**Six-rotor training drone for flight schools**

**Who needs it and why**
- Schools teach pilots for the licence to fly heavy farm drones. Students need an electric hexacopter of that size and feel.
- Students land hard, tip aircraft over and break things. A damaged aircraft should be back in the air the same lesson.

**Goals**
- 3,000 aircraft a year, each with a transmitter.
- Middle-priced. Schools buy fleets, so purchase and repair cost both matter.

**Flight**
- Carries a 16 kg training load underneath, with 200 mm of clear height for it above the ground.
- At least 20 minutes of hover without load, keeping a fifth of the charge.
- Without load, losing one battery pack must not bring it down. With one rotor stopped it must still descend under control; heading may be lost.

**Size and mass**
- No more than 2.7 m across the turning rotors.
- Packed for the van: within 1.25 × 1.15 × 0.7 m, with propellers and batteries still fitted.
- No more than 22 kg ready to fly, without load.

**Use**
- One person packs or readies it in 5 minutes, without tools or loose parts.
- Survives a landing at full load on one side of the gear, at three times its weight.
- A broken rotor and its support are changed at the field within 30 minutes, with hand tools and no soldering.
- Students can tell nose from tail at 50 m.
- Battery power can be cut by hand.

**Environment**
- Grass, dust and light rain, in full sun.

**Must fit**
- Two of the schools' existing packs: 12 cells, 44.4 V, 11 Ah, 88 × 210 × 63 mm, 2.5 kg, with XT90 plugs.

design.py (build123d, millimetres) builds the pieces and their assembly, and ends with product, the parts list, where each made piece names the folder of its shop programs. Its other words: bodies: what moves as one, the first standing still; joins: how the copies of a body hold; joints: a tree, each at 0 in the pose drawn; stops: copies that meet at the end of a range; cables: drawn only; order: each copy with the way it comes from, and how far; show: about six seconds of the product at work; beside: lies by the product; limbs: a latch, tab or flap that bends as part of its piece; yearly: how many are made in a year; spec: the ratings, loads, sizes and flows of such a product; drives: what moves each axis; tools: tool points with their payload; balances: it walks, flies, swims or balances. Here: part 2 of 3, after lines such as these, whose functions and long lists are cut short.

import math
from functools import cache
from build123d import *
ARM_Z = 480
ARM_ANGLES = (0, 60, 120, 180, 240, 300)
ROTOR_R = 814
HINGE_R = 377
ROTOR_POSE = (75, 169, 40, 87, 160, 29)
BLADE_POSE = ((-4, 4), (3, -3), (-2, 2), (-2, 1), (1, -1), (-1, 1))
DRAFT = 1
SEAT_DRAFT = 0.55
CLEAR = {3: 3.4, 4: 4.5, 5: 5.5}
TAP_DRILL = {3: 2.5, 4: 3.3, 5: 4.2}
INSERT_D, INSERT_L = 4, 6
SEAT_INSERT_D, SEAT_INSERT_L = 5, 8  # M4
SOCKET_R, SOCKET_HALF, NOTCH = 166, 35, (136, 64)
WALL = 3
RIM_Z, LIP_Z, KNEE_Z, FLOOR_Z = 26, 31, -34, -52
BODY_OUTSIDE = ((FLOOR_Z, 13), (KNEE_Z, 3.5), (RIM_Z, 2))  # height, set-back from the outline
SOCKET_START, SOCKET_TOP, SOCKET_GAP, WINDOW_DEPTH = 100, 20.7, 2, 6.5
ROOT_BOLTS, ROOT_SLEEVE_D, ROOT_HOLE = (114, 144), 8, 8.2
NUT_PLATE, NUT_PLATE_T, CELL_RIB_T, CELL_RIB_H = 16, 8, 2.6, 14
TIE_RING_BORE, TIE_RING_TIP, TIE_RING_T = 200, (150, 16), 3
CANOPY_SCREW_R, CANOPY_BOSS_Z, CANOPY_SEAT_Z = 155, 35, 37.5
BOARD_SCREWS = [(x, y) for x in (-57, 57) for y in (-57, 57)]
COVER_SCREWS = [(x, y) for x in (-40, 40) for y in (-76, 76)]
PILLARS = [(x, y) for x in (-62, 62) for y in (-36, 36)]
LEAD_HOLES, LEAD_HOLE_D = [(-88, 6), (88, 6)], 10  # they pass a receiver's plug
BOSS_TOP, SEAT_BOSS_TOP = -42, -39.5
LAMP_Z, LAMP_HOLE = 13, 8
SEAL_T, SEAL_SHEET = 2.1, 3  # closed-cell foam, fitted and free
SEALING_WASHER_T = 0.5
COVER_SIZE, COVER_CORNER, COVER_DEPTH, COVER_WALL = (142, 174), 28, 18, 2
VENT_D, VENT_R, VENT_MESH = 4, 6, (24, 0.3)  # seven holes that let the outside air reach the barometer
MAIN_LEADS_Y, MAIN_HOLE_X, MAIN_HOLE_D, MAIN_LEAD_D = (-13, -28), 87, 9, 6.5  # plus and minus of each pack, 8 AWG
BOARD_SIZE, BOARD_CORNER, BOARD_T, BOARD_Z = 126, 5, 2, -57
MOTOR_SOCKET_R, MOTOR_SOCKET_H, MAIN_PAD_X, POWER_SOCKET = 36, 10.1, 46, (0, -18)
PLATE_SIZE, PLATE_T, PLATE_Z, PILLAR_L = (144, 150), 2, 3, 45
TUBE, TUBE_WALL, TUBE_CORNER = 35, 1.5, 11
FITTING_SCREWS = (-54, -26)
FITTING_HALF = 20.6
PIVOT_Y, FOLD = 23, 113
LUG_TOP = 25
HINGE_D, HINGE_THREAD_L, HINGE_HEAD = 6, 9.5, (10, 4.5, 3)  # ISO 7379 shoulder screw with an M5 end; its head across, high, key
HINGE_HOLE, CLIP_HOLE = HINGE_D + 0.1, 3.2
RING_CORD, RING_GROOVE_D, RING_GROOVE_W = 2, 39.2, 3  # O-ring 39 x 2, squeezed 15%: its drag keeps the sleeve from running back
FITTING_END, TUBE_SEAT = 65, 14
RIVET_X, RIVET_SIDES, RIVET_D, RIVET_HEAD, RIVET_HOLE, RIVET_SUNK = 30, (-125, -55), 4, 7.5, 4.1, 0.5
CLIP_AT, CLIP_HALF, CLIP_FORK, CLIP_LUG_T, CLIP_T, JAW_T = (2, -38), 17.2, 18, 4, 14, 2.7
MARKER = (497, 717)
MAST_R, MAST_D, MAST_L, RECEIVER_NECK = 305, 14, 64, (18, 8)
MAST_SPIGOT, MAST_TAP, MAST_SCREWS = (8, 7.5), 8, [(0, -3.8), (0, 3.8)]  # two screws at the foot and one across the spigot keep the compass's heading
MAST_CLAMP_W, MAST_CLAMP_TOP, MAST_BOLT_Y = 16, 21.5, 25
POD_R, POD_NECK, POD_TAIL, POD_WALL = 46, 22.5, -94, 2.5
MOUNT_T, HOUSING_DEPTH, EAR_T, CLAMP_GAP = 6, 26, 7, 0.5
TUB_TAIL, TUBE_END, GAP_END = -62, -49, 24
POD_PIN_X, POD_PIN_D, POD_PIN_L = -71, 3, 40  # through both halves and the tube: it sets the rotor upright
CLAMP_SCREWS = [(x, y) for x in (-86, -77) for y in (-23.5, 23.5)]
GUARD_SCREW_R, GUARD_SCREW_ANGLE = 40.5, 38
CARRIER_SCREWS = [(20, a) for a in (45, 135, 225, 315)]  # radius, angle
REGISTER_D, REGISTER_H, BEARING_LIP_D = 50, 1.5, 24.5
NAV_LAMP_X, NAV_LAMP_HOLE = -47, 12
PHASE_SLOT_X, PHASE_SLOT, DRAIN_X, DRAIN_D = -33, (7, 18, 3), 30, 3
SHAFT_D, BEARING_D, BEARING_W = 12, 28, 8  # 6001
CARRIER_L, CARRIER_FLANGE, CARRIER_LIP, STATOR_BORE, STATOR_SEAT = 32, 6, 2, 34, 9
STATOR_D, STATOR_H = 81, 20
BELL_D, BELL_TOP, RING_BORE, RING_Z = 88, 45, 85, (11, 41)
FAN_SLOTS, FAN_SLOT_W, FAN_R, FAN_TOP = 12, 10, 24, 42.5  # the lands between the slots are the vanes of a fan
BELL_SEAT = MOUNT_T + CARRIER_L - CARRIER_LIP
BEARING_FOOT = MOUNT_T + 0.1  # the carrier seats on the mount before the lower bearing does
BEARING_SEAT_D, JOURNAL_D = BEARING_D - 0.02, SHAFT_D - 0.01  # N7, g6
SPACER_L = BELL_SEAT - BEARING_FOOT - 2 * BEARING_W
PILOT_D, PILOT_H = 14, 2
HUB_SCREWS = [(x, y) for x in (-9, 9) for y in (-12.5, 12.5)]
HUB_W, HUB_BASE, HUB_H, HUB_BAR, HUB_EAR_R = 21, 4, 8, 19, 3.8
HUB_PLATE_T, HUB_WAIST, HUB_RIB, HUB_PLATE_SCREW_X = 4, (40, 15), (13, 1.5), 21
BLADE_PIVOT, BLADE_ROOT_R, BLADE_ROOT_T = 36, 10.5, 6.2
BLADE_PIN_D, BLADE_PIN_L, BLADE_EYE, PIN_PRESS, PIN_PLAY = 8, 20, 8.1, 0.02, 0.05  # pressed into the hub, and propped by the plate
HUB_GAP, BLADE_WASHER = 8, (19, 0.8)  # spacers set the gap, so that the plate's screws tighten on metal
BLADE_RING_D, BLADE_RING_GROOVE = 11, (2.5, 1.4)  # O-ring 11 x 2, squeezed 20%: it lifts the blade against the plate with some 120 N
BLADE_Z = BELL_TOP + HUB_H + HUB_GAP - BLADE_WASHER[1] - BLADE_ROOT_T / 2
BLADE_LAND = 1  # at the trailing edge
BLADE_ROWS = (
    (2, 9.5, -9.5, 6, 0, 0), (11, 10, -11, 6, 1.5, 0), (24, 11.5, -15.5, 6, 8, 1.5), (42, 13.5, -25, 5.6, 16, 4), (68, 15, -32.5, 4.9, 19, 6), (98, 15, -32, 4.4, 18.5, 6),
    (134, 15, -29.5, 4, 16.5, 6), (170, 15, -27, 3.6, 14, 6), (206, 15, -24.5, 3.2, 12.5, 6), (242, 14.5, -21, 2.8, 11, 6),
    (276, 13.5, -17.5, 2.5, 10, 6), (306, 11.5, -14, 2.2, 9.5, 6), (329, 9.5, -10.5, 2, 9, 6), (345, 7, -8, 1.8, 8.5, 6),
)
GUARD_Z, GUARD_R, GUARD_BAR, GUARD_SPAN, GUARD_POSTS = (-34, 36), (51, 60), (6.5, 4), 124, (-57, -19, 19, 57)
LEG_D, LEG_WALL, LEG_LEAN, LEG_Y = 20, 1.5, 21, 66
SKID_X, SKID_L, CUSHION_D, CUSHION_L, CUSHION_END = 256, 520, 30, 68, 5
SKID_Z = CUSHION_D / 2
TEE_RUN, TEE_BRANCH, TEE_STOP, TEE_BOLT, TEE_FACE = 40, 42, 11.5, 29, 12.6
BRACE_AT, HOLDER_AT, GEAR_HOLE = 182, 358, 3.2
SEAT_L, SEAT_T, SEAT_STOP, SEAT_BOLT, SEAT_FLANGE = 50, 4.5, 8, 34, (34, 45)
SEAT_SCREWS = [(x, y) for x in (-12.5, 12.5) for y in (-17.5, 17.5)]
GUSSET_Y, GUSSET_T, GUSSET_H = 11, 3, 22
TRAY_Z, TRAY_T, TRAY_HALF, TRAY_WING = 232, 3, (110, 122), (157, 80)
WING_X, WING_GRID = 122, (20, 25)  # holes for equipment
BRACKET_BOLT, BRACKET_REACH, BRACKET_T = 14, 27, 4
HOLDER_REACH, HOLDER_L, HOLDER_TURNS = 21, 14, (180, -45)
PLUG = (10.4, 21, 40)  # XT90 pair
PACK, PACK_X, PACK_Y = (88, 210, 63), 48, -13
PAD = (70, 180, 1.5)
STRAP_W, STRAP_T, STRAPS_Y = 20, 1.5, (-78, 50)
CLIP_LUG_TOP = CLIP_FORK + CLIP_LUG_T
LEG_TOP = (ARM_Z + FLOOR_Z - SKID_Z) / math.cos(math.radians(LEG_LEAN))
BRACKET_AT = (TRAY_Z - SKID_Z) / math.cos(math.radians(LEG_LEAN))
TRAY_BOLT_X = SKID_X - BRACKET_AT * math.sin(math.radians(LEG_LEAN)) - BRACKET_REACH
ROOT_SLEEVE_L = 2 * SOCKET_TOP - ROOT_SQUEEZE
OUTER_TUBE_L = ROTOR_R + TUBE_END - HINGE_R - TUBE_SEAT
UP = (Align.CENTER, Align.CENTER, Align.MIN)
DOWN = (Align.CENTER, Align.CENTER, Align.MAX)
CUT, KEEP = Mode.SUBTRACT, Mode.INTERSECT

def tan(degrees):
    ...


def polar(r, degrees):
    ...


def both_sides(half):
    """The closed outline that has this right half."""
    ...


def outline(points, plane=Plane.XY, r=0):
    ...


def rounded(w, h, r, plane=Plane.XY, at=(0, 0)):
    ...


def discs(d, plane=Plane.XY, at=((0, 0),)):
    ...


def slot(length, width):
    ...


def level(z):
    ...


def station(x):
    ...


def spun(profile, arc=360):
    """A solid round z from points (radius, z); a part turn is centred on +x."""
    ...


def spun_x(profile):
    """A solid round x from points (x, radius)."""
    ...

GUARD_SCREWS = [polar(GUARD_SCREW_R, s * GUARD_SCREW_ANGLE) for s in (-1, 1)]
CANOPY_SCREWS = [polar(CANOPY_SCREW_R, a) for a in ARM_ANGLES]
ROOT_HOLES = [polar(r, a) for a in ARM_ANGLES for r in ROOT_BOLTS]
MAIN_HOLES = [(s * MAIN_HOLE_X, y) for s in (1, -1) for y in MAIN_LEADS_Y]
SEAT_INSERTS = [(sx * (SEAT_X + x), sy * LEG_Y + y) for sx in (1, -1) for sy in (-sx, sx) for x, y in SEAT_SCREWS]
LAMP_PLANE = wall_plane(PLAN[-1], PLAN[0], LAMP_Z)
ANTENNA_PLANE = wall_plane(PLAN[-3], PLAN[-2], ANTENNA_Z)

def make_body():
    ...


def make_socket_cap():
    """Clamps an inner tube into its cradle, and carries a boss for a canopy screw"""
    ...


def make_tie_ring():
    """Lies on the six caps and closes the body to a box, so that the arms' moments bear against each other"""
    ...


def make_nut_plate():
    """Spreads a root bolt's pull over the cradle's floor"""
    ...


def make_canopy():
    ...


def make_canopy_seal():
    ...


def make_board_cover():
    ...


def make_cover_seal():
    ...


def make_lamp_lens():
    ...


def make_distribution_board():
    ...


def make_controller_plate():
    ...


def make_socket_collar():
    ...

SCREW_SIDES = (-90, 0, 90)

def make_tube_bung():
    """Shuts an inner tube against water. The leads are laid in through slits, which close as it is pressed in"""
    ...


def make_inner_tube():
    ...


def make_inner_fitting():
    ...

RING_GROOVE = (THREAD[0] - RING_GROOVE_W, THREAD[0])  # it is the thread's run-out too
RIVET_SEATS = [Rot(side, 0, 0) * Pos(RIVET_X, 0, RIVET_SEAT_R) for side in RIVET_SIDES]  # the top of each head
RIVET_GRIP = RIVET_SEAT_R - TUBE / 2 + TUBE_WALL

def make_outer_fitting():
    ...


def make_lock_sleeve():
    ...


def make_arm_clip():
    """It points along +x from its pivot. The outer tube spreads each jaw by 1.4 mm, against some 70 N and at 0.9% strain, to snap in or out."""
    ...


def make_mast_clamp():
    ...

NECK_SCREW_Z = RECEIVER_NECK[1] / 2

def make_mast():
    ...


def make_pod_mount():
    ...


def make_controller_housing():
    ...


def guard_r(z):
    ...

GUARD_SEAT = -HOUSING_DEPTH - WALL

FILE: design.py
def make_guard():
    (z0, z1), (r0, r1), t, top = GUARD_Z, GUARD_R, GUARD_BAR, -HOUSING_DEPTH
    with BuildPart() as p:
        with BuildSketch(level(z0)):  # posts, on a cone
            with Locations(*[Rot(0, 0, a) * Pos(r1 - 2, 0) for a in GUARD_POSTS]):
                Rectangle(20, 4.4)
        extrude(amount=z1 - z0, taper=-0.6)
        with BuildSketch(level(z1 - 6)):  # top rail
            Polygon((0, 0), polar(200, -GUARD_SPAN / 2), polar(200, GUARD_SPAN / 2), align=None)
        extrude(amount=6, taper=-DRAFT)
        add(spun([(r0, z0), (r0 + t[0], z0), (r1 + t[1], z1), (r1, z1)], 170), mode=KEEP)
        add(spun([(r0 - 3, z0), (r0 + 0.4, z0), (guard_r(z0 + 5) - 0.1, z0 + 5), (r0 - 2.7, z0 + 5)], GUARD_SPAN - 3))
        add(spun([(GUARD_SCREW_R - 2.4, z0), (GUARD_SCREW_R + 2.4, z0), (GUARD_SCREW_R + 2.2, top), (GUARD_SCREW_R - 2.2, top)], GUARD_SPAN - 12))
        with BuildPart():  # struts to the foot
            with BuildSketch(level(z0)):
                with Locations(*[Rot(0, 0, a) * Pos(GUARD_SCREW_R + 8, 0) for a in GUARD_POSTS]):
                    Rectangle(20, 3.4)
            extrude(amount=top - z0, taper=DRAFT)
            add(spun([(0, z0), (r0 + 1, z0), (guard_r(top) + 1, top), (0, top)], 170), mode=KEEP)
        extrude(discs(9.6, level(z0), GUARD_SCREWS), top - z0, taper=DRAFT)
        extrude(discs(6.2, level(GUARD_SEAT), GUARD_SCREWS), z0 - GUARD_SEAT, taper=-DRAFT, mode=CUT)
        extrude(discs(CLEAR[3], level(top), GUARD_SCREWS), -WALL, mode=CUT)
    return p.part


CARRIER_SHOULDER_D = 35


def make_stator_carrier():
    r, s, b, l = REGISTER_D / 2, STATOR_BORE / 2 - 0.02, BEARING_SEAT_D / 2, CARRIER_L
    with BuildPart() as p:
        add(spun([(b + 0.4, 0), (r - 0.4, 0), (r, 0.4), (r, CARRIER_FLANGE), (CARRIER_SHOULDER_D / 2, CARRIER_FLANGE), (CARRIER_SHOULDER_D / 2, STATOR_SEAT), (s, STATOR_SEAT),
                  (s, l - 0.5), (s - 0.5, l), (BEARING_LIP_D / 2, l), (BEARING_LIP_D / 2, l - CARRIER_LIP), (b, l - CARRIER_LIP), (b, 0.4)]))
        extrude(discs(4, at=[polar(*s) for s in CARRIER_SCREWS]), CARRIER_FLANGE, mode=CUT)
    return p.part


SPACER_D, SHAFT_SPACER_D = (27.9, 24), (16, 12.1)  # outside, bore


def make_bearing_spacer():
    with BuildPart() as p:
        Cylinder(SPACER_D[0] / 2, SPACER_L, align=UP)
        Cylinder(SPACER_D[1] / 2, SPACER_L, align=UP, mode=CUT)
    return p.part


def make_shaft_spacer():
    with BuildPart() as p:
        Cylinder(SHAFT_SPACER_D[0] / 2, SPACER_L, align=UP)
        Cylinder(SHAFT_SPACER_D[1] / 2, SPACER_L, align=UP, mode=CUT)
    return p.part


SHAFT_FOOT = BEARING_FOOT + 0.4  # short of the end washer, so that the end screw clamps bell, inner rings and spacer
SHAFT_L, JOURNAL_L, SHAFT_TAP, SHAFT_PRESS = BELL_TOP - SHAFT_FOOT, BELL_SEAT - SHAFT_FOOT, 12, 0.04


def make_motor_shaft():
    r, j = SHAFT_D / 2, JOURNAL_D / 2
    with BuildPart() as p:
        add(spun([(0, 0), (j - 0.5, 0), (j, 0.5), (j, JOURNAL_L), (r + SHAFT_PRESS / 2, JOURNAL_L + 0.5), (r + SHAFT_PRESS / 2, SHAFT_L), (PILOT_D / 2 - 0.02, SHAFT_L), (PILOT_D / 2 - 0.02, SHAFT_L + PILOT_H - 0.4), (PILOT_D / 2 - 0.42, SHAFT_L + PILOT_H), (0, SHAFT_L + PILOT_H)]))
        Cylinder(2.5, SHAFT_TAP, align=UP, mode=CUT)
        Cylinder(TAP_DRILL[5] / 2, SHAFT_TAP + 3, align=UP, mode=CUT)
    return p.part


# The bell's underside from the bore outward, and its top from the rim inward: radius, height
BELL_UNDER = [(8.2, BELL_SEAT), (8.2, 38.5), (19, 38.5), (RING_BORE / 2 - 0.32, 39), (RING_BORE / 2 - 0.02, 39.3), (RING_BORE / 2 - 0.02, RING_Z[1]), (BELL_D / 2, RING_Z[1])]
BELL_OVER = [(BELL_D / 2, BELL_TOP - 1.5), (BELL_D / 2 - 3.5, BELL_TOP - 0.5), (24, BELL_TOP)]


def make_bell():
    """Its fan draws air up through the stator and throws it out over the magnet ring."""
    r = SHAFT_D / 2
    with BuildPart() as p:
        add(spun([(r, BELL_SEAT), *BELL_UNDER, *BELL_OVER, (r + 0.4, BELL_TOP), (r, BELL_TOP - 0.4)]))
        with BuildSketch(level(BELL_SEAT)):
            with PolarLocations(FAN_R + BELL_D / 4, FAN_SLOTS):
                SlotOverall(BELL_D / 2, FAN_SLOT_W)
        extrude(amount=FAN_TOP - BELL_SEAT, mode=CUT)
        extrude(discs(3, level(BELL_SEAT), HUB_SCREWS), BELL_TOP - BELL_SEAT, mode=CUT)
    return p.part


BLADE_PINS, HUB_PLATE_SCREWS = [[(-x, 0), (x, 0)] for x in (BLADE_PIVOT, HUB_PLATE_SCREW_X)]
PIN_SOCKET_L = BLADE_PIN_L - HUB_H - HUB_GAP + 0.4


def hub_bar(width):
    """A bar whose round ends are centred on the blade pins."""
    return slot(2 * BLADE_PIVOT + width, width)


def hub_outline():
    with BuildSketch() as s:
        add(hub_bar(HUB_W))
        with Locations(*[Pos(x, y) * Rot(0, 0, -math.copysign(90, y)) for x, y in HUB_SCREWS]):
            Circle(HUB_EAR_R)
        fillet([v for v in s.vertices() if abs(abs(v.Y) - HUB_W / 2) < 0.01 and abs(v.X) < HUB_PLATE_SCREW_X], 3)
    return s.sketch


def make_hub():
    with BuildPart() as p:
        extrude(hub_outline(), HUB_BASE)
        extrude(hub_bar(HUB_BAR), HUB_H)
        Cylinder(PILOT_D / 2, HUB_H, align=UP, mode=CUT)
        extrude(discs(CLEAR[3], at=HUB_SCREWS), HUB_BASE, mode=CUT)
        extrude(discs(4, at=HUB_PLATE_SCREWS), HUB_H, mode=CUT)
        extrude(discs(BLADE_PIN_D - PIN_PRESS, at=BLADE_PINS), HUB_H, mode=CUT)
        with BuildSketch(level(HUB_H)):
            with Locations(*BLADE_PINS):
                Circle((BLADE_RING_D + RING_CORD + BLADE_RING_GROOVE[0]) / 2)
                Circle((BLADE_RING_D + RING_CORD - BLADE_RING_GROOVE[0]) / 2, mode=CUT)
        extrude(amount=-BLADE_RING_GROOVE[1], mode=CUT)
    return p.part


def hub_plate_outline():
    """Narrow in the middle, where a key passes on its way to the hub screws."""
    (length, width), flare = HUB_WAIST, 5
    with BuildSketch() as s:
        add(hub_bar(HUB_W))
        for way in (1, -1):
            add(outline(both_sides([(length / 2, way * width / 2), (length / 2 + flare, way * HUB_W / 2), (length / 2 + flare, way * HUB_W)])[::way]), mode=CUT)
        fillet([v for v in s.vertices() if abs(v.X) < BLADE_PIVOT - 1], 5)
    return s.sketch


def make_hub_plate():
    with BuildPart() as p:
        extrude(hub_plate_outline(), HUB_PLATE_T)
        extrude(hub_bar(HUB_RIB[0]), HUB_PLATE_T + HUB_RIB[1])
        extrude(discs(CLEAR[4], at=HUB_PLATE_SCREWS), HUB_PLATE_T + HUB_RIB[1], mode=CUT)
        extrude(discs(BLADE_PIN_D + PIN_PLAY, at=BLADE_PINS), PIN_SOCKET_L, mode=CUT)
    return p.part


def aerofoil(x, lead, trail, thick, pitch, camber):
    """One section of the blade: arched, round at the nose, with a land at the tail."""
    shape, arch = ((0.025, 0.42), (0.1, 0.78), (0.3, 1), (0.55, 0.82), (0.8, 0.42), (1, 0)), (lead - trail) * camber / 100

    def side(way):
        return [(y := lead + (trail - lead) * f, y * tan(pitch) + 4 * arch * f * (1 - f) + way * (BLADE_LAND + h * (thick - BLADE_LAND)) / 2) for f, h in shape]

    with BuildSketch(station(x)) as s:
        with BuildLine():
            Spline(*side(1)[::-1], (lead, lead * tan(pitch)), *side(-1))
            Line(side(-1)[-1], side(1)[-1])
        make_face()
    return s.sketch


@cache
def blade_form():
    """The aerofoil grows out of the round root at its full thickness. Blades are weighed and fitted in pairs, and each rotor is balanced"""
    with BuildPart() as p:
        loft([aerofoil(*row) for row in BLADE_ROWS])
        extrude(discs(2 * BLADE_ROOT_R), BLADE_ROOT_T / 2, both=True, taper=2)
        Cylinder(BLADE_EYE / 2, BLADE_ROOT_T, mode=CUT)
    return p.part


def make_blade_ccw():
    with BuildPart() as p:
        add(blade_form())
    return p.part


def make_blade_cw():
    with BuildPart() as p:
        add(blade_form())
        mirror(about=Plane.XZ, mode=Mode.REPLACE)
    return p.part


# ---------------------------------------------------------------- Landing gear
LEG_L = LEG_TOP - SEAT_STOP - TEE_STOP
BRACE_L = 2 * (LEG_Y - TEE_STOP)
LEG_HOLES_X = [TEE_BOLT - TEE_STOP, BRACE_AT - TEE_STOP]
LEG_HOLES_Y = [BRACKET_AT - BRACKET_BOLT - TEE_STOP, LEG_TOP - SEAT_BOLT - TEE_STOP]
BRACE_HOLES = [TEE_BOLT - TEE_STOP, BRACE_L - TEE_BOLT + TEE_STOP]
SKID_HOLES = [SKID_L / 2 - LEG_Y, SKID_L / 2 + LEG_Y]
LEVEL_ON_LEG = Plane.XY.rotated((0, LEG_LEAN, 0))  # the horizontal, seen from a leg
SOCKET_OUT = LEG_D / 2 + 2.8


def gear_tube(length, along_x, along_y=()):
    with BuildPart() as p:
        Cylinder(LEG_D / 2, length, align=UP)
        Cylinder(LEG_D / 2 - LEG_WALL, length, align=UP, mode=CUT)
        for plane, heights in ((Plane.YZ, along_x), (Plane.XZ, along_y)):
            if heights:
                extrude(discs(GEAR_HOLE, plane, [(0, z) for z in heights]), LEG_D, both=True, mode=CUT)
    return p.part


def make_leg():
    return gear_tube(LEG_L, LEG_HOLES_X, LEG_HOLES_Y)


def make_brace():
    return gear_tube(BRACE_L, BRACE_HOLES)


def make_skid():
    return gear_tube(SKID_L, SKID_HOLES)


def seat_r(depth):
    """Radius of a moulded seat for the 20 mm tube, that far from its tightest place."""
    return LEG_D / 2 + 0.05 + depth * tan(SEAT_DRAFT)


@cache
def tee_moulding():
    """The run lies along x, the branch along y."""
    h, r = TEE_RUN / 2, SOCKET_OUT
    with BuildPart() as p:
        add(spun_x([(-h, 0), (-h, r), (-h + 3, r), (-h + 3, r - 0.4), (h - 3, r - 0.4), (h - 3, r), (h, r), (h, 0)]))
        add(spun([(0, 0), (r - 0.6, 0), (r - 0.6, TEE_BRANCH - 3), (r, TEE_BRANCH - 3), (r, TEE_BRANCH), (0, TEE_BRANCH)]), rotation=(-90, 0, 0))
        extrude(discs(7.5, at=[(0, 0), (0, TEE_BOLT)]), TEE_FACE, both=True, taper=DRAFT)
        add(spun_x([(-h, 0), (-h, seat_r(h)), (0, seat_r(0)), (h, seat_r(h)), (h, 0)]), mode=CUT)
        add(spun([(0, 0), (8.3, 0), (8.5, TEE_STOP), (seat_r(0), TEE_STOP), (seat_r(TEE_BRANCH - TEE_STOP), TEE_BRANCH), (0, TEE_BRANCH)]), rotation=(-90, 0, 0), mode=CUT)
    return p.part


def make_tee():
    with BuildPart() as p:
        add(tee_moulding())
        extrude(discs(GEAR_HOLE, at=[(0, 0), (0, TEE_BOLT)]), TEE_FACE, both=True, mode=CUT)
    return p.part


def leg_sleeve(length, bolt, plate, top):
    """A sleeve for a leg under a level plate, with flats for a cross bolt; z runs up the leg."""
    with BuildPart() as p:
        add(spun([(0, -length), (SOCKET_OUT - 0.7, -length), (SOCKET_OUT + 0.2, 10), (0, 10)]))
        extrude(rounded(7.5, 2 * TEE_FACE, 1, level(-bolt - 4)), bolt + 14, taper=-0.6)
        with BuildPart():
            extrude(plate, -35, taper=DRAFT)
            split(bisect_by=LEVEL_ON_LEG.offset(-top))
        split(bisect_by=LEVEL_ON_LEG, keep=Keep.BOTTOM)
    return p.part


@cache
def seat_moulding():
    with BuildPart() as p:
        add(leg_sleeve(SEAT_L, SEAT_BOLT, rounded(*SEAT_FLANGE, 5, level(10)), SEAT_T))
        with BuildPart():  # gussets beside the screws
            for y in (-GUSSET_Y, GUSSET_Y):
                extrude(rounded(SEAT_FLANGE[0] - 1, GUSSET_T + 0.4, 1, level(10), (0, y)), -GUSSET_H - 10, taper=SEAT_DRAFT)
            split(bisect_by=LEVEL_ON_LEG.offset(-1), keep=Keep.BOTTOM)
            for way, drop in ((1, 12), (-1, 0)):
                split(bisect_by=Plane((way * SEAT_FLANGE[0] / 2, 0, -drop), z_dir=(-way * (GUSSET_H - drop), 0, SEAT_FLANGE[0] / 2 - 3)))
        add(spun([(0, -SEAT_L), (seat_r(SEAT_L - SEAT_STOP), -SEAT_L), (seat_r(0), -SEAT_STOP), (8.9, -SEAT_STOP), (8.6, 10), (0, 10)]), mode=CUT)
    return p.part


def make_leg_seat():
    with BuildPart() as p:
        add(seat_moulding())
        extrude(discs(CLEAR[4], LEVEL_ON_LEG, SEAT_SCREWS), -SEAT_T, mode=CUT)
        extrude(discs(GEAR_HOLE, Plane.XZ, [(0, -SEAT_BOLT)]), LEG_D, both=True, mode=CUT)
    return p.part


BRACKET_L = 24


@cache
def bracket_moulding():
    with BuildPart() as p:
        add(leg_sleeve(BRACKET_L, BRACKET_BOLT, rounded(34, 22, 5, level(15), (-17, 0)), BRACKET_T))
        with BuildPart():  # two ribs under the shelf
            for y in (-7.5, 7.5):
                extrude(rounded(28, 3, 1, level(15), (-18, y)), -35, taper=DRAFT)
            split(bisect_by=LEVEL_ON_LEG.offset(-1), keep=Keep.BOTTOM)
            split(bisect_by=Plane((-9, 0, -17), z_dir=(1, 0, 1)))
        add(spun([(0, -BRACKET_L), (seat_r(BRACKET_L + 5), -BRACKET_L), (seat_r(0), 5), (0, 5)]), mode=CUT)
    return p.part


def make_tray_bracket():
    with BuildPart() as p:
        add(bracket_moulding())
        extrude(discs(CLEAR[4], LEVEL_ON_LEG, [(-BRACKET_REACH, 0)]), -BRACKET_T, mode=CUT)
        extrude(discs(GEAR_HOLE, Plane.XZ, [(0, -BRACKET_BOLT)]), LEG_D, both=True, mode=CUT)
    return p.part


def make_cushion():
    r, l = CUSHION_D / 2, CUSHION_L
    with BuildPart() as p:
        add(spun([(0, 0), (r - 3, 0), (r - 1, 2), (r - 1, 10), (r, 11), (r, 16), (r - 0.6, 17), (r - 0.6, l - 8), (r, l - 7), (r, l - 2), (r - 2, l), (0, l)]))
        extrude(discs(LEG_D - 0.4, level(CUSHION_END)), l, mode=CUT)  # grips the skid
    return p.part


def make_plug_holder():
    with BuildPart() as p:
        with BuildSketch():
            Circle(LEG_D / 2 + 3)
            with Locations((HOLDER_REACH, 0)):
                RectangleRounded(PLUG[0] + 5, PLUG[1] + 5, 3.5)
                RectangleRounded(PLUG[0] - 0.3, PLUG[1] - 0.3, 1.5, mode=CUT)
            with Locations((LEG_D / 2 + 2.5, 0)):
                Rectangle(4, 12)
            Circle(LEG_D / 2 - 0.2, mode=CUT)
        extrude(amount=HOLDER_L)
    return p.part


def make_tray():
    (w, l), (wing, reach) = TRAY_HALF, TRAY_WING
    half = [(w - 10, -l), (w + 24, -reach), (wing, -reach)]
    with BuildPart() as p:
        with BuildSketch():
            add(outline(both_sides([*half, *[(x, -y) for x, y in reversed(half)]]), r=4))
            with Locations(*[(x * TRAY_BOLT_X, y * LEG_Y) for x in (-1, 1) for y in (-1, 1)]):
                Circle(CLEAR[4] / 2, mode=CUT)
            for y in STRAPS_Y:
                with Locations((0, y)):
                    RectangleRounded(2 * PACK_X - PACK[0] + 1, STRAP_W + 1.4, 1, mode=CUT)
                with Locations(*[(x * (PACK_X + PACK[0] / 2 + 1.5), y) for x in (-1, 1)]):
                    RectangleRounded(4, STRAP_W + 1.4, 1, mode=CUT)
            with Locations((-PACK_X, PACK_Y), (PACK_X, PACK_Y)):
                RectangleRounded(52, 70, 10, mode=CUT)
            with Locations((-WING_X, 0), (WING_X, 0)), GridLocations(*WING_GRID, 2, 4):
                Circle(CLEAR[3] / 2, mode=CUT)
        extrude(amount=TRAY_T)
    return p.part


# ---------------------------------------------------------------- Bought parts
CAP_HEAD = {3: (5.5, 3, 2.5), 4: (7, 4, 3), 5: (8.5, 5, 4)}  # across, high, key
BUTTON_HEAD = {3: (5.7, 1.65, 2), 4: (7.6, 2.2, 2.5)}
SMA = (6.35, 0.706)  # 1/4-36
LOCKNUT = {3: (5.5, 2.4, 4), 4: (7, 3.2, 5), 5: (8, 4.7, 6.2)}  # across flats, hexagon, overall


def screw(d, length, head, key, top):
    with BuildPart() as p:
        add(spun([(0, -length), (d * 0.38, -length), (d / 2, d * 0.12 - length), (d / 2, 0), *head, (0, top)]))
        with BuildSketch(level(top)):
            RegularPolygon(key / 2, 6, major_radius=False)
        extrude(amount=-0.55 * top, mode=CUT)
    return p.part


def cap_screw(d, length):
    across, high, key = CAP_HEAD[d]
    return screw(d, length, [(across / 2, 0), (across / 2, 0.9 * high), (0.45 * across, high)], key, high)


def button_screw(d, length):
    across, high, key = BUTTON_HEAD[d]
    return screw(d, length, [(across / 2, 0), (across / 2, 0.15 * high), (0.455 * across, 0.4 * high), (0.22 * across, high)], key, high)


def make_hinge_bolt():
    """It shares the locked arm's bending with the sleeve, so its plain shoulder runs through both lugs; the nut tightens on the shoulder's end."""
    across, high, key = HINGE_HEAD
    with BuildPart() as p:
        add(screw(5, 2 * LUG_TOP + HINGE_THREAD_L, [(across / 2, 0), (across / 2, 0.9 * high), (0.45 * across, high)], key, high))
        Cylinder(HINGE_D / 2, 2 * LUG_TOP, align=DOWN)
    return p.part


def ring(bore, outside, high):
    with BuildPart() as p:
        Cylinder(outside / 2, high, align=UP)
        Cylinder(bore / 2, high, align=UP, mode=CUT)
    return p.part


def locknut(d):
    flats, hexagon, high = LOCKNUT[d]
    with BuildPart() as p:
        with BuildSketch():
            RegularPolygon(flats / 2, 6, major_radius=False)
        extrude(amount=hexagon)
        Cylinder(0.46 * flats, high, align=UP)
        Cylinder(d / 2, high, align=UP, mode=CUT)
    return p.part


def case(w, l, h, r, edge=1):
    with BuildPart() as p:
        extrude(rounded(w, l, r), h)
        fillet(p.edges().group_by(Axis.Z)[-1], edge)
    return p.part


def heat_insert(d, length):
    return spun([(d / 2 - 0.5, 0), (d / 2 - 0.5, -length), (d / 2, -length), (d / 2, 0)])


def make_pillar():
    with BuildPart() as p:
        with BuildSketch():
            RegularPolygon(2.75, 6, major_radius=False)
        extrude(amount=PILLAR_L)
        Cylinder(1.5, 5.5, align=DOWN)
        extrude(discs(3, level(PILLAR_L)), -8, mode=CUT)
    return p.part

def grommet(hole, bore, wall):
    """A thin lip at its outer face closes on the lead."""
    r, flange = hole / 2, hole / 2 + 1.5
    return spun([(bore / 2, -1.2), (flange, -1.2), (flange, 0), (r, 0), (r, wall), (flange, wall), (flange, wall + 1.2), (r - 1, wall + 1.2), (r - 1, -0.4), (bore / 2, -0.4)])


def make_phase_grommet():
    with BuildPart() as p:
        extrude(rounded(*PHASE_SLOT), WALL)
        for z in (-1, WALL):
            extrude(rounded(PHASE_SLOT[0] + 2, PHASE_SLOT[1] + 2, PHASE_SLOT[2] + 1, level(z)), 1)
        extrude(rounded(4.4, 14.6, 2, level(-1)), WALL + 2, mode=CUT)
    return p.part


def make_outer_tube():
    with BuildPart() as p:
        add(spun_x([(0, TUBE / 2 - TUBE_WALL), (0, TUBE / 2), (OUTER_TUBE_L, TUBE / 2), (OUTER_TUBE_L, TUBE / 2 - TUBE_WALL)]))
        for side in RIVET_SIDES:
            extrude(discs(RIVET_HOLE, Plane.XY.rotated((side, 0, 0)), [(RIVET_X - TUBE_SEAT, 0)]), TUBE, mode=CUT)
        extrude(discs(POD_PIN_D, at=[(OUTER_TUBE_L + POD_PIN_X - TUBE_END, 0)]), TUBE, both=True, mode=CUT)
    return p.part


def dowel(d, length):
    r, end = d / 2, d / 10
    return spun([(0, 0), (r - end, 0), (r, end), (r, length - end), (r - end, length), (0, length)])


def make_pod_pin():
    with BuildPart() as p:
        add(dowel(POD_PIN_D, POD_PIN_L))
        Cylinder(POD_PIN_D / 2 - 0.6, POD_PIN_L, align=UP, mode=CUT)
        Box(POD_PIN_D, 0.3, POD_PIN_L, align=(Align.MIN, Align.CENTER, Align.MIN), mode=CUT)
    return p.part


def make_tube_rivet():
    """As set; the top of its head is at z = 0."""
    r, head, tail = RIVET_D / 2, RIVET_HEAD / 2, -RIVET_GRIP - 0.3
    return spun([(1.1, 0), (head, 0), (r, r - head), (r, tail), (r + 0.8, tail - 0.6), (r + 0.8, tail - 1.6), (r, tail - 2.4), (1.1, tail - 2.4)])


def o_ring(bore):
    with BuildPart() as p:
        Torus((bore + RING_CORD) / 2, RING_CORD / 2)
    return p.part


def make_stator():
    r, slots = STATOR_D / 2, 36
    with BuildPart() as p:
        with BuildSketch():
            Circle(r)
            with PolarLocations(r - 0.5, slots):
                Rectangle(3, 1.8, mode=CUT)
            Circle(STATOR_BORE / 2, mode=CUT)
            with PolarLocations(22.5, 6):
                Circle(3.5, mode=CUT)
        extrude(amount=STATOR_H)
        add(spun([(28.5, -2), (29.5, -3), (r - 3.5, -3), (r - 2.5, -2), (r - 2.5, STATOR_H + 1.5), (r - 3.5, STATOR_H + 2.5), (29.5, STATOR_H + 2.5), (28.5, STATOR_H + 1.5)]))  # windings
    return p.part


def make_magnet_ring():
    poles, seat = 40, MOUNT_T + STATOR_SEAT
    with BuildPart() as p:
        with BuildSketch(level(seat)):
            Circle(RING_BORE / 2)
            Circle(STATOR_D / 2 + 0.4, mode=CUT)
            with PolarLocations(STATOR_D / 2 + 0.8, poles):
                Rectangle(1.8, 1.2, mode=CUT)
        extrude(amount=STATOR_H)
        add(spun([(RING_BORE / 2, RING_Z[0]), (BELL_D / 2, RING_Z[0]), (BELL_D / 2, RING_Z[1]), (RING_BORE / 2, RING_Z[1])]))
    return p.part


def make_nav_lamp():
    with BuildPart() as p:
        Cylinder(12, 10, align=DOWN)
        fillet(p.edges().group_by(Axis.Z)[0], 7)
        Cylinder(NAV_LAMP_HOLE / 2 - 0.05, 3, align=UP)
    return p.part


def make_satellite_receiver():
    """Its compass points along +y, where a screw passes through its neck."""
    (d, neck), r, high = RECEIVER_NECK, 27.5, 13
    with BuildPart() as p:
        with Locations((0, 0, neck)):
            Cylinder(r, high, align=UP)
        fillet(p.edges().group_by(Axis.Z)[-1], 6)
        fillet(p.edges().group_by(Axis.Z)[0], 3)
        add(ring(2 * r - 1, 2 * r, 0.6).moved(Pos(0, 0, neck + 4.5)), mode=CUT)  # seam of the case
        Cylinder(d / 2, neck, align=UP)
        Cylinder(MAST_SPIGOT[0] / 2, neck, align=UP, mode=CUT)
        extrude(discs(CLEAR[3], Plane.XZ, [(0, NECK_SCREW_Z)]), -d, mode=CUT)
        extrude(discs(6.4, Plane.XZ.offset(1 - d / 2), [(0, NECK_SCREW_Z)]), -1, mode=CUT)
    return p.part


def make_antenna():
    """On its bulkhead socket."""
    return spun([(0, -WALL - 6), (SMA[0] / 2, -WALL - 6), (SMA[0] / 2, 0), (5, 0), (5, 28), (4.2, 32), (3.6, 60), (2.6, 130), (1.6, 132), (0, 132)])


def make_antenna_nut():
    with BuildPart() as p:
        with BuildSketch():
            RegularPolygon(4, 6, major_radius=False)
            Circle(SMA[0] / 2, mode=CUT)
        extrude(amount=2)
    return p.part


def make_status_lamp():
    with BuildPart() as p:
        extrude(rounded(24, 16, 2), -8)
        Cylinder(LAMP_HOLE / 2 - 0.5, WALL, align=UP)
    return p.part


def make_pack():
    with BuildPart() as p:
        Box(*PACK, align=UP)
        fillet(p.edges(), 7)
        extrude(rounded(PACK[0] - 26, PACK[2] - 28, 14, Plane.XZ.offset(PACK[1] / 2), (0, PACK[2] / 2)), -2, mode=CUT)  # open end of the shrink sleeve
    return p.part


def make_pack_pad():
    with BuildPart() as p:
        extrude(rounded(*PAD[:2], 5), PAD[2])
    return p.part


def make_strap():
    w, h = PACK[0], PACK[2] + PAD[2] + TRAY_T
    with BuildPart() as p:
        with BuildSketch(Plane.XZ) as s:
            Rectangle(w + 2 * STRAP_T, h + 2 * STRAP_T)
            fillet(s.vertices().group_by(Axis.Y)[-1], 7 + STRAP_T)
            with BuildSketch(Plane.XZ, mode=CUT) as inside:
                Rectangle(w, h)
                fillet(inside.vertices().group_by(Axis.Y)[-1], 7)
        extrude(amount=STRAP_W / 2, both=True)
    return p.part


SENSOR = (18, 16, 12)


def make_current_sensor():
    """A pack's plus lead runs through it, straight from its grommet."""
    with BuildPart() as p:
        add(case(*SENSOR, 3))
        Cylinder(MAIN_LEAD_D / 2 + 0.75, SENSOR[2], align=UP, mode=CUT)
        Cylinder(MAIN_HOLE_D / 2 + 2, 1.5, align=UP, mode=CUT)
    return p.part


MOTOR_PLUG, MOTOR_POLE = (8.2, 15.6, 8), 3.6  # XT60, as far as it stands out of its socket


def make_motor_plug():
    with BuildPart() as p:
        with BuildSketch() as s:
            Rectangle(*MOTOR_PLUG[:2])
            chamfer(s.vertices().group_by(Axis.Y)[0], 2.4)  # key
        extrude(amount=MOTOR_PLUG[2])
    return p.part


# Units on the controller plate: size, place, and each keyed socket's direction, place along its side, and height
UNITS = {
    "Flight controller": ((54, 74, 20), (0, 4), {"power": (0, -12, 7), "bus": (180, -8, 6), "radio": (270, -4, 6), "sensor 1": (90, -8, 6), "sensor 2": (90, 8, 6),
                                                 **{f"motor {k}": (side, along, 15.5) for k, (side, along) in enumerate(((0, 0), (0, 26), (180, -26), (180, 0), (180, 26), (0, -26)), 1)}}),
    "Power module": ((24, 44, 14), (52, -4), {"in": (270, 0, 7), "out": (180, 4, 7)}),
    "Bus hub": ((22, 38, 12), (-52, 8), {"controller": (0, 4, 6), "lamp": (270, 4, 6), "mast 1": (90, 0, 6), "mast 2": (180, -6, 6)}),
    "Radio receiver": ((46, 18, 12), (-14, -48), {"controller": (90, -10, 6), "antenna": (180, 0, 6)}),
}
UNIT_SOCKET = (3, 9, 4.5)  # deep, wide, high


def unit_socket(name, socket):
    """The floor of a socket; +x points out of the case."""
    (w, l, _), _, sockets = UNITS[name]
    way, along, z = sockets[socket]
    return Rot(0, 0, way) * Pos((l if way % 180 else w) / 2 - UNIT_SOCKET[0], along, z)


def make_unit(name):
    (deep, wide, high), (size, _, sockets) = UNIT_SOCKET, UNITS[name]
    with BuildPart() as p:
        add(case(*size, 3, 1.5))
        for socket in sockets:
            extrude(outline(both_sides([(wide / 2 - 1.2, -high / 2), (wide / 2, 1.2 - high / 2), (wide / 2, high / 2)]), Plane(unit_socket(name, socket) * Plane.YZ.location)), deep, mode=CUT)
    return p.part


def make_power_plug():
    with BuildPart() as p:
        extrude(rounded(*PLUG[:2], 1.5), PLUG[2] / 2, both=True)
        with Locations(*[(x * PLUG[0] / 2, 0, z) for x in (-1, 1) for z in (-17, -14, -11, 11, 14, 17)]):  # grips
            Box(1, 13, 1.2, mode=CUT)
    return p.part


def make_transmitter():
    high, sticks = 46, [(-52, 8), (52, 8)]
    face = level(high)
    with BuildPart() as p:
        extrude(outline(both_sides([(80, -73), (86, -67), (86, 60), (79, 68), (57, 68), (55, 106), (49, 112)]), r=3), high)
        chamfer(p.edges().group_by(Axis.Z)[-1], 2)
        chamfer(p.edges().group_by(Axis.Z)[0], 2)
        extrude(rounded(80, 44, 12, level(high - 22), (0, 104)), 8)  # handle
        extrude(rounded(64, 8, 3, level(high - 22), (0, 116)), 8, mode=CUT)
        extrude(rounded(88, 56, 2, face, (0, 76)), -1.5, mode=CUT)  # screen
        extrude(rounded(130, 44, 3, face, (0, -44)), -1, mode=CUT)  # switch panel
        extrude(rounded(104, 9, 2, level(high - 1), (0, -56)), -0.6, mode=CUT)
        for s in (-1, 1):
            extrude(outline([(s * x, y) for x, y in ((57, 39), (88, 24), (88, 70), (57, 70))][::s], face), -1, mode=CUT)  # shoulder
            extrude(rounded(4, 15, 1.5, face, (s * 74, 44)), -4, mode=CUT)  # side lever
            for size, at in (((4, 12), (18, 10)), ((4, 12), (18, -14)), ((12, 4), (51, -26))):  # trims
                extrude(rounded(*size, 1.5, level(high - 1), (s * at[0], at[1])), 4)
        extrude(discs(50, face, sticks), -1.5, mode=CUT)
        extrude(discs(46, level(high - 1.5), sticks), 3, taper=30)
        for at in sticks:
            extrude(rounded(32, 24, 3, level(high + 1.5), at), -9, mode=CUT)
        extrude(discs(6, level(high - 8), sticks), 32)
        extrude(discs(12, level(high - 1), [(-24, -40), (0, -40), (24, -40)]), 10, taper=5)  # knobs
        extrude(discs(4, level(high - 2), [(s * x, 60) for s in (-1, 1) for x in (62, 78)]), 16)  # switches
        extrude(discs(7, level(high - 2), [(-62, 44), (62, 44), (0, 13), (0, -12), (0, -59)]), 4)  # buttons and strap eye
        extrude(rounded(60, 4, 1, level(12), (0, -73.5)), 14, mode=CUT)  # battery door
    return p.part


# ---------------------------------------------------------------- Places
ARMS = range(1, len(ARM_ANGLES) + 1)
CCW_ARMS, CW_ARMS, NOSE_ARMS = (2, 4, 6), (1, 3, 5), (2, 3)
FLIP, ALONG_X = Rot(180, 0, 0), Rot(0, 90, 0)
BODY = Pos(0, 0, ARM_Z)
ARM = {k: BODY * Rot(0, 0, a) for k, a in zip(ARMS, ARM_ANGLES)}
JOINT = {k: ARM[k] * Pos(HINGE_R, 0) for k in ARMS}
CLIP = {k: JOINT[k] * Pos(*CLIP_AT) * Rot(0, 0, 180) for k in ARMS}
POD = {k: ARM[k] * Pos(ROTOR_R, 0) for k in ARMS}
ROTOR = {k: POD[k] * Rot(0, 0, pose - a) for k, a, pose in zip(ARMS, ARM_ANGLES, ROTOR_POSE)}
BLADE = {(k, j): ROTOR[k] * Rot(0, 0, 180 * j) * Pos(BLADE_PIVOT, 0, BLADE_Z) * Rot(0, 0, BLADE_POSE[k - 1][j]) for k in ARMS for j in (0, 1)}
MAST = [BODY * Pos(x, 0) for x in (MAST_R, -MAST_R)]  # not turned with their arms, so that both compasses point to the nose
SIDES = [Rot(0, 0, 0), Rot(0, 0, 180)]
GEAR = [side * Pos(SKID_X, 0, SKID_Z) * Rot(0, -LEG_LEAN, 0) for side in SIDES]
LEG = [gear * Pos(0, y) for gear in GEAR for y in (-LEG_Y, LEG_Y)]
SKID_TEE = [leg * Location(Plane((0, 0, 0), (0, 1, 0), (1, 0, 0))) for leg in LEG]
BRACE_TEE = [gear * Location(Plane((0, s * LEG_Y, BRACE_AT), (0, 0, s), (1, 0, 0))) for gear in GEAR for s in (-1, 1)]
SEAT = [leg * Pos(0, 0, LEG_TOP) for leg in LEG]
BRACKET = [leg * Pos(0, 0, BRACKET_AT) for leg in LEG]
GEAR_BOLT = [*[tee * Pos(0, y) for tee in SKID_TEE + BRACE_TEE for y in (0, TEE_BOLT)],
             *[at * Pos(0, 0, -drop) * Rot(90 * (-1) ** i, 0, 0) for places, drop in ((BRACKET, BRACKET_BOLT), (SEAT, SEAT_BOLT)) for i, at in enumerate(places)]]
TRAY_BOLTS = [side * Pos(TRAY_BOLT_X, y, TRAY_Z) for side in SIDES for y in (-LEG_Y, LEG_Y)]
REAR_LEGS = (1, 4)
HOLDERS = [LEG[i - 1] * Pos(0, 0, HOLDER_AT) * Rot(0, 0, angle) for i, angle in zip(REAR_LEGS, HOLDER_TURNS)]
MAIN_PLUGS = [at * Pos(HOLDER_REACH, 0, HOLDER_L / 2) * Rot(0, 0, 180) for at in HOLDERS]
SENSORS = [BODY * Pos(*at, FLOOR_Z + WALL) for at in MAIN_HOLES[::2]]
MOTOR_PLUGS = {k: ARM[k] * Pos(MOTOR_SOCKET_R, 0, BOARD_Z + BOARD_T + MOTOR_SOCKET_H) for k in ARMS}
PACK_PLUGS = [Pos(46, -176, 265) * Rot(90, 0, 0) * Rot(0, 90, 0), Pos(90, -108, 334) * Rot(-40, 0, 0) * Rot(0, 0, 90)]
BALANCE_PLUGS = [Pos(-28, -170, 242) * Rot(0, 0, 60), Pos(62, -196, 244) * Rot(0, 0, 110)]
PACK_Z = TRAY_Z + TRAY_T + PAD[2]
PLATE_TOP = PLATE_Z + PLATE_T
UNIT = {name: BODY * Pos(*at, PLATE_TOP) for name, (_, at, _) in UNITS.items()}
SPEED_CONTROLLER = ((54, 44, 14), (-4, 0))


def point(place, x=0, y=0, z=0):
    return [round(v, 3) for v in (place * Pos(x, y, z)).position]


def heading(place, x, y, z):
    return [round(v, 5) for v in ((place * Pos(x, y, z)).position - place.position).normalized()]


if __name__ == "__main__":
    cap = {size: cap_screw(*size) for size in ((3, 8), (3, 10), (3, 12), (3, 16), (3, 30), (3, 35), (4, 8), (4, 16), (5, 10), (5, 55), (3, 50))}
    button = {size: button_screw(*size) for size in ((3, 8), (3, 10), (4, 12), (4, 20))}
    nut = {d: locknut(d) for d in LOCKNUT}
    insert, seat_insert = heat_insert(INSERT_D, INSERT_L), heat_insert(SEAT_INSERT_D, SEAT_INSERT_L)
    pillar, cushion, tee, mast_clamp = make_pillar(), make_cushion(), make_tee(), make_mast_clamp()
    collar, inner_tube, outer_tube, sleeve, clip = make_socket_collar(), make_inner_tube(), make_outer_tube(), make_lock_sleeve(), make_arm_clip()
    inner_fitting, outer_fitting, mount, housing, guard = make_inner_fitting(), make_outer_fitting(), make_pod_mount(), make_controller_housing(), make_guard()
    carrier, spacer, shaft, bell, stator, magnets = make_stator_carrier(), make_bearing_spacer(), make_motor_shaft(), make_bell(), make_stator(), make_magnet_ring()
    hub, hub_plate, blade_ccw, blade_cw, nav_lamp = make_hub(), make_hub_plate(), make_blade_ccw(), make_blade_cw(), make_nav_lamp()
    leg, brace, skid, seat, bracket, mast = make_leg(), make_brace(), make_skid(), make_leg_seat(), make_tray_bracket(), make_mast()
    pack, strap, plug, receiver = make_pack(), make_strap(), make_power_plug(), make_satellite_receiver()
    inner_ring, outer_ring = ring(SHAFT_D, 17.1, BEARING_W), ring(17.7, BEARING_D, BEARING_W)
    blade_pin, blade_washer, blade_ring, hub_spacer = dowel(BLADE_PIN_D, BLADE_PIN_L), ring(BLADE_EYE, *BLADE_WASHER), o_ring(BLADE_RING_D), ring(4.3, 8, HUB_GAP)
    bung, root_sleeve, sealing_washer, phase_grommet, shaft_spacer = make_tube_bung(), ring(5.3, ROOT_SLEEVE_D, ROOT_SLEEVE_L), ring(3.1, 6, SEALING_WASHER_T), make_phase_grommet(), make_shaft_spacer()
    socket_cap, tray_washer, clip_washer, pad = make_socket_cap(), ring(4.3, 9, 0.8), ring(CLIP_HOLE, 9, 1), make_pack_pad()
    washer, end_washer, pod_pin, rivet, sleeve_ring = ring(5.3, 10, 1), ring(5.3, 15, 1.2), make_pod_pin(), make_tube_rivet(), o_ring(RING_GROOVE_D)
    nut_plate, holder, sensor, motor_plug, hinge_bolt = make_nut_plate(), make_plug_holder(), make_current_sensor(), make_motor_plug(), make_hinge_bolt()
    marker, skid_marker = ring(TUBE + 0.05, TUBE + 1.2, MARKER[1] - MARKER[0]), ring(LEG_D + 0.05, LEG_D + 1.2, SKID_L / 2 - CUSHION_L + CUSHION_END - LEG_Y - TEE_RUN / 2 - 2)
    speed_controller, balance_plug = case(*SPEED_CONTROLLER[0], 3), case(26, 14, 6, 1, 0.5)
    mast_screw = spun([(0, -10), (1.2, -10), (1.5, -9.7), (1.5, -1.86), (3.35, 0), (0, 0)])
    lead_grommet, main_grommet = grommet(LEAD_HOLE_D, 3.2, WALL), grommet(MAIN_HOLE_D, MAIN_LEAD_D, WALL)
    bearings = (BEARING_FOOT, BELL_SEAT - BEARING_W)
    skid_ends = [[side * Pos(SKID_X, 0, SKID_Z) * Rot(90 * s * way, 0, 0) * Pos(0, 0, -SKID_L / 2 - CUSHION_END) for side, s in zip(SIDES, (1, -1))] for way in (-1, 1)]

    assembly = Compound(children=[
        BODY * make_body(),  # Body-1
        *[BODY * Pos(*at, CANOPY_BOSS_Z) * insert for at in CANOPY_SCREWS],  # Insert
        *[BODY * Pos(*at, BOSS_TOP) * insert for at in PILLARS],  # Insert
        *[BODY * Pos(*at, FLOOR_Z) * FLIP * insert for at in COVER_SCREWS],  # Insert
        *[BODY * Pos(*at, BOARD_Z + BOARD_T) * FLIP * insert for at in BOARD_SCREWS],  # Insert
        *[BODY * Pos(*at, FLOOR_Z) * FLIP * seat_insert for at in SEAT_INSERTS],  # Seat insert
        BODY * Pos(0, 0, RIM_Z) * make_canopy_seal(),  # Canopy seal-1
        BODY * make_canopy(),  # Canopy-1
        *[BODY * Pos(*at, CANOPY_SEAT_Z) * sealing_washer for at in CANOPY_SCREWS],  # Sealing washer
        *[BODY * Pos(*at, FLOOR_Z - COVER_WALL) * FLIP * sealing_washer for at in COVER_SCREWS],  # Sealing washer
        *[BODY * Pos(*at, CANOPY_SEAT_Z + SEALING_WASHER_T) * button[3, 8] for at in CANOPY_SCREWS],  # Canopy screw
        BODY * Location(LAMP_PLANE) * make_lamp_lens(),  # Lamp lens-1
        BODY * Location(LAMP_PLANE) * Pos(0, 0, -WALL) * make_status_lamp(),  # Status lamp-1
        BODY * Location(ANTENNA_PLANE) * make_antenna(),  # Antenna-1
        BODY * Location(ANTENNA_PLANE) * Pos(0, 0, -WALL - 2) * make_antenna_nut(),  # Antenna nut-1
        BODY * Pos(0, 0, BOARD_Z) * make_distribution_board(),  # Distribution board-1
        *[BODY * Pos(*at, BOARD_Z) * FLIP * cap[3, 8] for at in BOARD_SCREWS],  # Board screw
        BODY * Pos(0, 0, FLOOR_Z - SEAL_SHEET) * make_cover_seal(),  # Cover seal-1
        BODY * Pos(0, 0, FLOOR_Z) * make_board_cover(),  # Board cover-1
        BODY * Pos(0, 0, FLOOR_Z - COVER_DEPTH + COVER_WALL) * Cylinder(VENT_MESH[0] / 2, VENT_MESH[1], align=UP),  # Vent mesh-1
        *[BODY * Pos(*at, FLOOR_Z - COVER_WALL - SEALING_WASHER_T) * FLIP * cap[3, 8] for at in COVER_SCREWS],  # Cover screw
        *[BODY * Pos(*at, FLOOR_Z) * main_grommet for at in MAIN_HOLES],  # Main grommet
        *[at * sensor for at in SENSORS],  # Current sensor
        *[at * motor_plug for at in MOTOR_PLUGS.values()],  # Motor plug
        *[BODY * Pos(*at, FLOOR_Z) * lead_grommet for at in LEAD_HOLES],  # Lead grommet
        *[BODY * Pos(*at, BOSS_TOP) * pillar for at in PILLARS],  # Pillar
        BODY * Pos(0, 0, PLATE_Z) * make_controller_plate(),  # Controller plate-1
        *[BODY * Pos(*at, PLATE_TOP) * cap[3, 8] for at in PILLARS],  # Plate screw
        UNIT["Flight controller"] * make_unit("Flight controller"),  # Flight controller-1
        UNIT["Power module"] * make_unit("Power module"),  # Power module-1
        UNIT["Bus hub"] * make_unit("Bus hub"),  # Bus hub-1
        UNIT["Radio receiver"] * make_unit("Radio receiver"),  # Radio receiver-1
        *[ARM[k] * Pos(SOCKET_START + WALL, 0) * inner_tube for k in ARMS],  # Inner tube
        *[BODY * Pos(*at, -SOCKET_TOP) * root_sleeve for at in ROOT_HOLES],  # Root sleeve
        *[ARM[k] * Location(station(SOCKET_START + WALL)) * bung for k in ARMS],  # Tube bung
        *[ARM[k] * socket_cap for k in ARMS],  # Socket cap
        BODY * Pos(0, 0, SOCKET_TOP) * make_tie_ring(),  # Tie ring-1
        *[BODY * Pos(*at, SOCKET_TOP + TIE_RING_T) * cap[5, 55] for at in ROOT_HOLES],  # Root bolt
        *[ARM[k] * Pos(r - NUT_PLATE / 2, 0, -SOCKET_TOP - NUT_PLATE_T / 2) * nut_plate for k in ARMS for r in ROOT_BOLTS],  # Nut plate
        *[ARM[k] * Pos(SOCKET_R - BODY_OUTSIDE[1][1], 0) * ALONG_X * collar for k in ARMS],  # Socket collar
        *[JOINT[k] * inner_fitting for k in ARMS],  # Inner fitting
        *[JOINT[k] * Rot(side, 0, 0) * Pos(x, 0, FITTING_HALF + 0.3 * bool(side)) * button[3, 8] for k in ARMS for side in SCREW_SIDES for x in FITTING_SCREWS],  # Fitting screw
        *[JOINT[k] * Pos(0, PIVOT_Y, LUG_TOP) * hinge_bolt for k in ARMS],  # Hinge bolt
        *[JOINT[k] * Pos(0, PIVOT_Y, -LUG_TOP - 1) * washer for k in ARMS],  # Hinge washer
        *[JOINT[k] * Pos(0, PIVOT_Y, -LUG_TOP - 1) * FLIP * nut[5] for k in ARMS],  # Hinge nut
        *[CLIP[k] * clip for k in ARMS],  # Arm clip
        *[CLIP[k] * way * Pos(0, 0, CLIP_HALF) * clip_washer for k in ARMS for way in (Pos(), FLIP)],  # Clip washer
        *[JOINT[k] * Pos(*CLIP_AT, CLIP_LUG_TOP) * cap[3, 50] for k in ARMS],  # Clip bolt
        *[JOINT[k] * Pos(*CLIP_AT, -CLIP_LUG_TOP) * FLIP * nut[3] for k in ARMS],  # Clip nut
        *[JOINT[k] * outer_fitting for k in ARMS],  # Outer fitting
        *[JOINT[k] * Pos(TUBE_SEAT, 0) * outer_tube for k in ARMS],  # Outer tube
        *[JOINT[k] * at * rivet for k in ARMS for at in RIVET_SEATS],  # Tube rivet
        *[JOINT[k] * Pos(sum(RING_GROOVE) / 2, 0) * ALONG_X * sleeve_ring for k in ARMS],  # Sleeve ring
        *[JOINT[k] * ALONG_X * sleeve for k in ARMS],  # Lock sleeve
        *[ARM[k] * Pos(MARKER[0], 0) * ALONG_X * marker for k in NOSE_ARMS],  # Arm marker
        *[POD[k] * mount for k in ARMS],  # Pod mount
        *[POD[k] * Pos(PHASE_SLOT_X, 0, MOUNT_T - WALL) * phase_grommet for k in ARMS],  # Phase grommet
        *[POD[k] * housing for k in ARMS],  # Controller housing
        *[POD[k] * Pos(POD_PIN_X, 0, -POD_PIN_L / 2) * pod_pin for k in ARMS],  # Pod pin
        *[POD[k] * Pos(*at, MOUNT_T) * cap[3, 12] for k in ARMS for at in CLAMP_SCREWS],  # Clamp screw
        *[POD[k] * guard for k in ARMS],  # Guard
        *[POD[k] * Pos(*at, GUARD_SEAT) * FLIP * cap[3, 35] for k in ARMS for at in GUARD_SCREWS],  # Guard screw
        *[POD[k] * Pos(*SPEED_CONTROLLER[1], POD_WALL - HOUSING_DEPTH) * speed_controller for k in ARMS],  # Speed controller
        *[POD[k] * Pos(NAV_LAMP_X, 0, -HOUSING_DEPTH) * nav_lamp for k in ARMS],  # Navigation lamp
        *[POD[k] * Pos(0, 0, MOUNT_T) * carrier for k in ARMS],  # Stator carrier
        *[POD[k] * Pos(*polar(*at), MOUNT_T - WALL) * FLIP * cap[4, 8] for k in ARMS for at in CARRIER_SCREWS],  # Carrier screw
        *[POD[k] * Pos(0, 0, z) * outer_ring for k in ARMS for z in bearings],  # Bearing outer ring
        *[POD[k] * Pos(0, 0, z) * inner_ring for k in ARMS for z in bearings],  # Bearing inner ring
        *[POD[k] * Pos(0, 0, BEARING_FOOT + BEARING_W) * spacer for k in ARMS],  # Bearing spacer
        *[POD[k] * Pos(0, 0, BEARING_FOOT + BEARING_W) * shaft_spacer for k in ARMS],  # Shaft spacer
        *[POD[k] * Pos(0, 0, MOUNT_T + STATOR_SEAT) * stator for k in ARMS],  # Stator
        *[ROTOR[k] * magnets for k in ARMS],  # Magnet ring
        *[ROTOR[k] * bell for k in ARMS],  # Bell
        *[ROTOR[k] * Pos(0, 0, SHAFT_FOOT) * shaft for k in ARMS],  # Motor shaft
        *[ROTOR[k] * Pos(0, 0, BEARING_FOOT) * FLIP * end_washer for k in ARMS],  # End washer
        *[ROTOR[k] * Pos(0, 0, BEARING_FOOT - 1.2) * FLIP * cap[5, 10] for k in ARMS],  # End screw
        *[ROTOR[k] * Pos(0, 0, BELL_TOP) * hub for k in ARMS],  # Hub
        *[ROTOR[k] * Pos(*at, BELL_TOP + HUB_BASE) * cap[3, 10] for k in ARMS for at in HUB_SCREWS],  # Hub screw
        *[ROTOR[k] * Pos(*at, BELL_TOP) * blade_pin for k in ARMS for at in BLADE_PINS],  # Blade pin
        *[ROTOR[k] * Pos(*at, BELL_TOP + HUB_H - BLADE_RING_GROOVE[1] + RING_CORD / 2) * blade_ring for k in ARMS for at in BLADE_PINS],  # Blade ring
        *[at * Pos(0, 0, z) * blade_washer for at in BLADE.values() for z in (-BLADE_ROOT_T / 2 - BLADE_WASHER[1], BLADE_ROOT_T / 2)],  # Blade washer
        *[BLADE[k, j] * blade_ccw for k in CCW_ARMS for j in (0, 1)],  # Blade CCW
        *[BLADE[k, j] * blade_cw for k in CW_ARMS for j in (0, 1)],  # Blade CW
        *[ROTOR[k] * Pos(*at, BELL_TOP + HUB_H) * hub_spacer for k in ARMS for at in HUB_PLATE_SCREWS],  # Hub spacer
        *[ROTOR[k] * Pos(0, 0, BELL_TOP + HUB_H + HUB_GAP) * hub_plate for k in ARMS],  # Hub plate
        *[ROTOR[k] * Pos(*at, BELL_TOP + HUB_H + HUB_GAP + HUB_PLATE_T + HUB_RIB[1]) * button[4, 20] for k in ARMS for at in HUB_PLATE_SCREWS],  # Hub plate screw
        *[at * way * mast_clamp for at in MAST for way in (Pos(), FLIP)],  # Mast clamp
        *[at * Pos(0, y, 4.5) * cap[3, 16] for at in MAST for y in (-MAST_BOLT_Y, MAST_BOLT_Y)],  # Mast clamp screw
        *[at * Pos(0, y, -4.5) * FLIP * nut[3] for at in MAST for y in (-MAST_BOLT_Y, MAST_BOLT_Y)],  # Mast clamp nut
        *[at * Pos(0, 0, MAST_CLAMP_TOP) * mast for at in MAST],  # Mast
        *[at * Pos(*hole, TUBE / 2 + 0.2) * FLIP * mast_screw for at in MAST for hole in MAST_SCREWS],  # Mast screw
        *[at * Pos(0, 0, MAST_CLAMP_TOP + MAST_L) * receiver for at in MAST],  # Satellite receiver
        *[at * Pos(0, RECEIVER_NECK[0] / 2 - 1, MAST_CLAMP_TOP + MAST_L + NECK_SCREW_Z) * Rot(-90, 0, 0) * button[3, 10] for at in MAST],  # Neck screw
        *[at * seat for at in SEAT],  # Leg seat
        *[BODY * Pos(*at, FLOOR_Z - SEAT_T) * FLIP * button[4, 12] for at in SEAT_INSERTS],  # Seat screw
        *[at * Pos(0, 0, TEE_STOP) * leg for at in LEG],  # Leg
        *[at * tee for at in SKID_TEE + BRACE_TEE],  # Tee
        *[at * Pos(0, -BRACE_L / 2, BRACE_AT) * Rot(-90, 0, 0) * brace for at in GEAR],  # Brace
        *[at * Pos(0, -SKID_L / 2) * Rot(-90, 0, 0) * skid for at in GEAR],  # Skid
        *[at * bracket for at in BRACKET],  # Tray bracket
        *[at * Pos(0, 0, TEE_FACE) * cap[3, 30] for at in GEAR_BOLT],  # Gear bolt
        *[at * Pos(0, 0, -TEE_FACE) * FLIP * nut[3] for at in GEAR_BOLT],  # Gear nut
        *[at * cushion for at in skid_ends[0]],  # Tail cushion
        *[at * cushion for at in skid_ends[1]],  # Nose cushion
        *[at * Pos(0, 0, CUSHION_L) * skid_marker for at in skid_ends[1]],  # Skid marker
        Pos(0, 0, TRAY_Z) * make_tray(),  # Tray-1
        *[at * Pos(0, 0, -BRACKET_T) * FLIP * tray_washer for at in TRAY_BOLTS],  # Tray washer
        *[at * Pos(0, 0, -BRACKET_T - 0.8) * FLIP * cap[4, 16] for at in TRAY_BOLTS],  # Tray bolt
        *[at * Pos(0, 0, TRAY_T) * nut[4] for at in TRAY_BOLTS],  # Tray nut
        *[Pos(x, PACK_Y, TRAY_Z + TRAY_T) * pad for x in (-PACK_X, PACK_X)],  # Pack pad
        *[Pos(x, PACK_Y, PACK_Z) * pack for x in (-PACK_X, PACK_X)],  # Pack
        *[Pos(x, y, (TRAY_Z + PACK_Z + PACK[2]) / 2) * strap for x in (-PACK_X, PACK_X) for y in STRAPS_Y],  # Strap
        *[at * holder for at in HOLDERS],  # Plug holder

        *[at * plug for at in MAIN_PLUGS],  # Main plug
        *[at * plug for at in PACK_PLUGS],  # Pack plug
        *[at * balance_plug for at in BALANCE_PLUGS],  # Balance plug
        Pos(72, -355, 0) * Rot(0, 0, -16) * make_transmitter(),  # Transmitter-1
    ])


# ---------------------------------------------------------------- The product
def copies(name, count, first=1):
    return [f"{name}-{i}" for i in range(first, first + count)]


def of(name, k, count=1):
    """The copies of a piece on arm, leg or side k."""
    return copies(name, count, (k - 1) * count + 1)
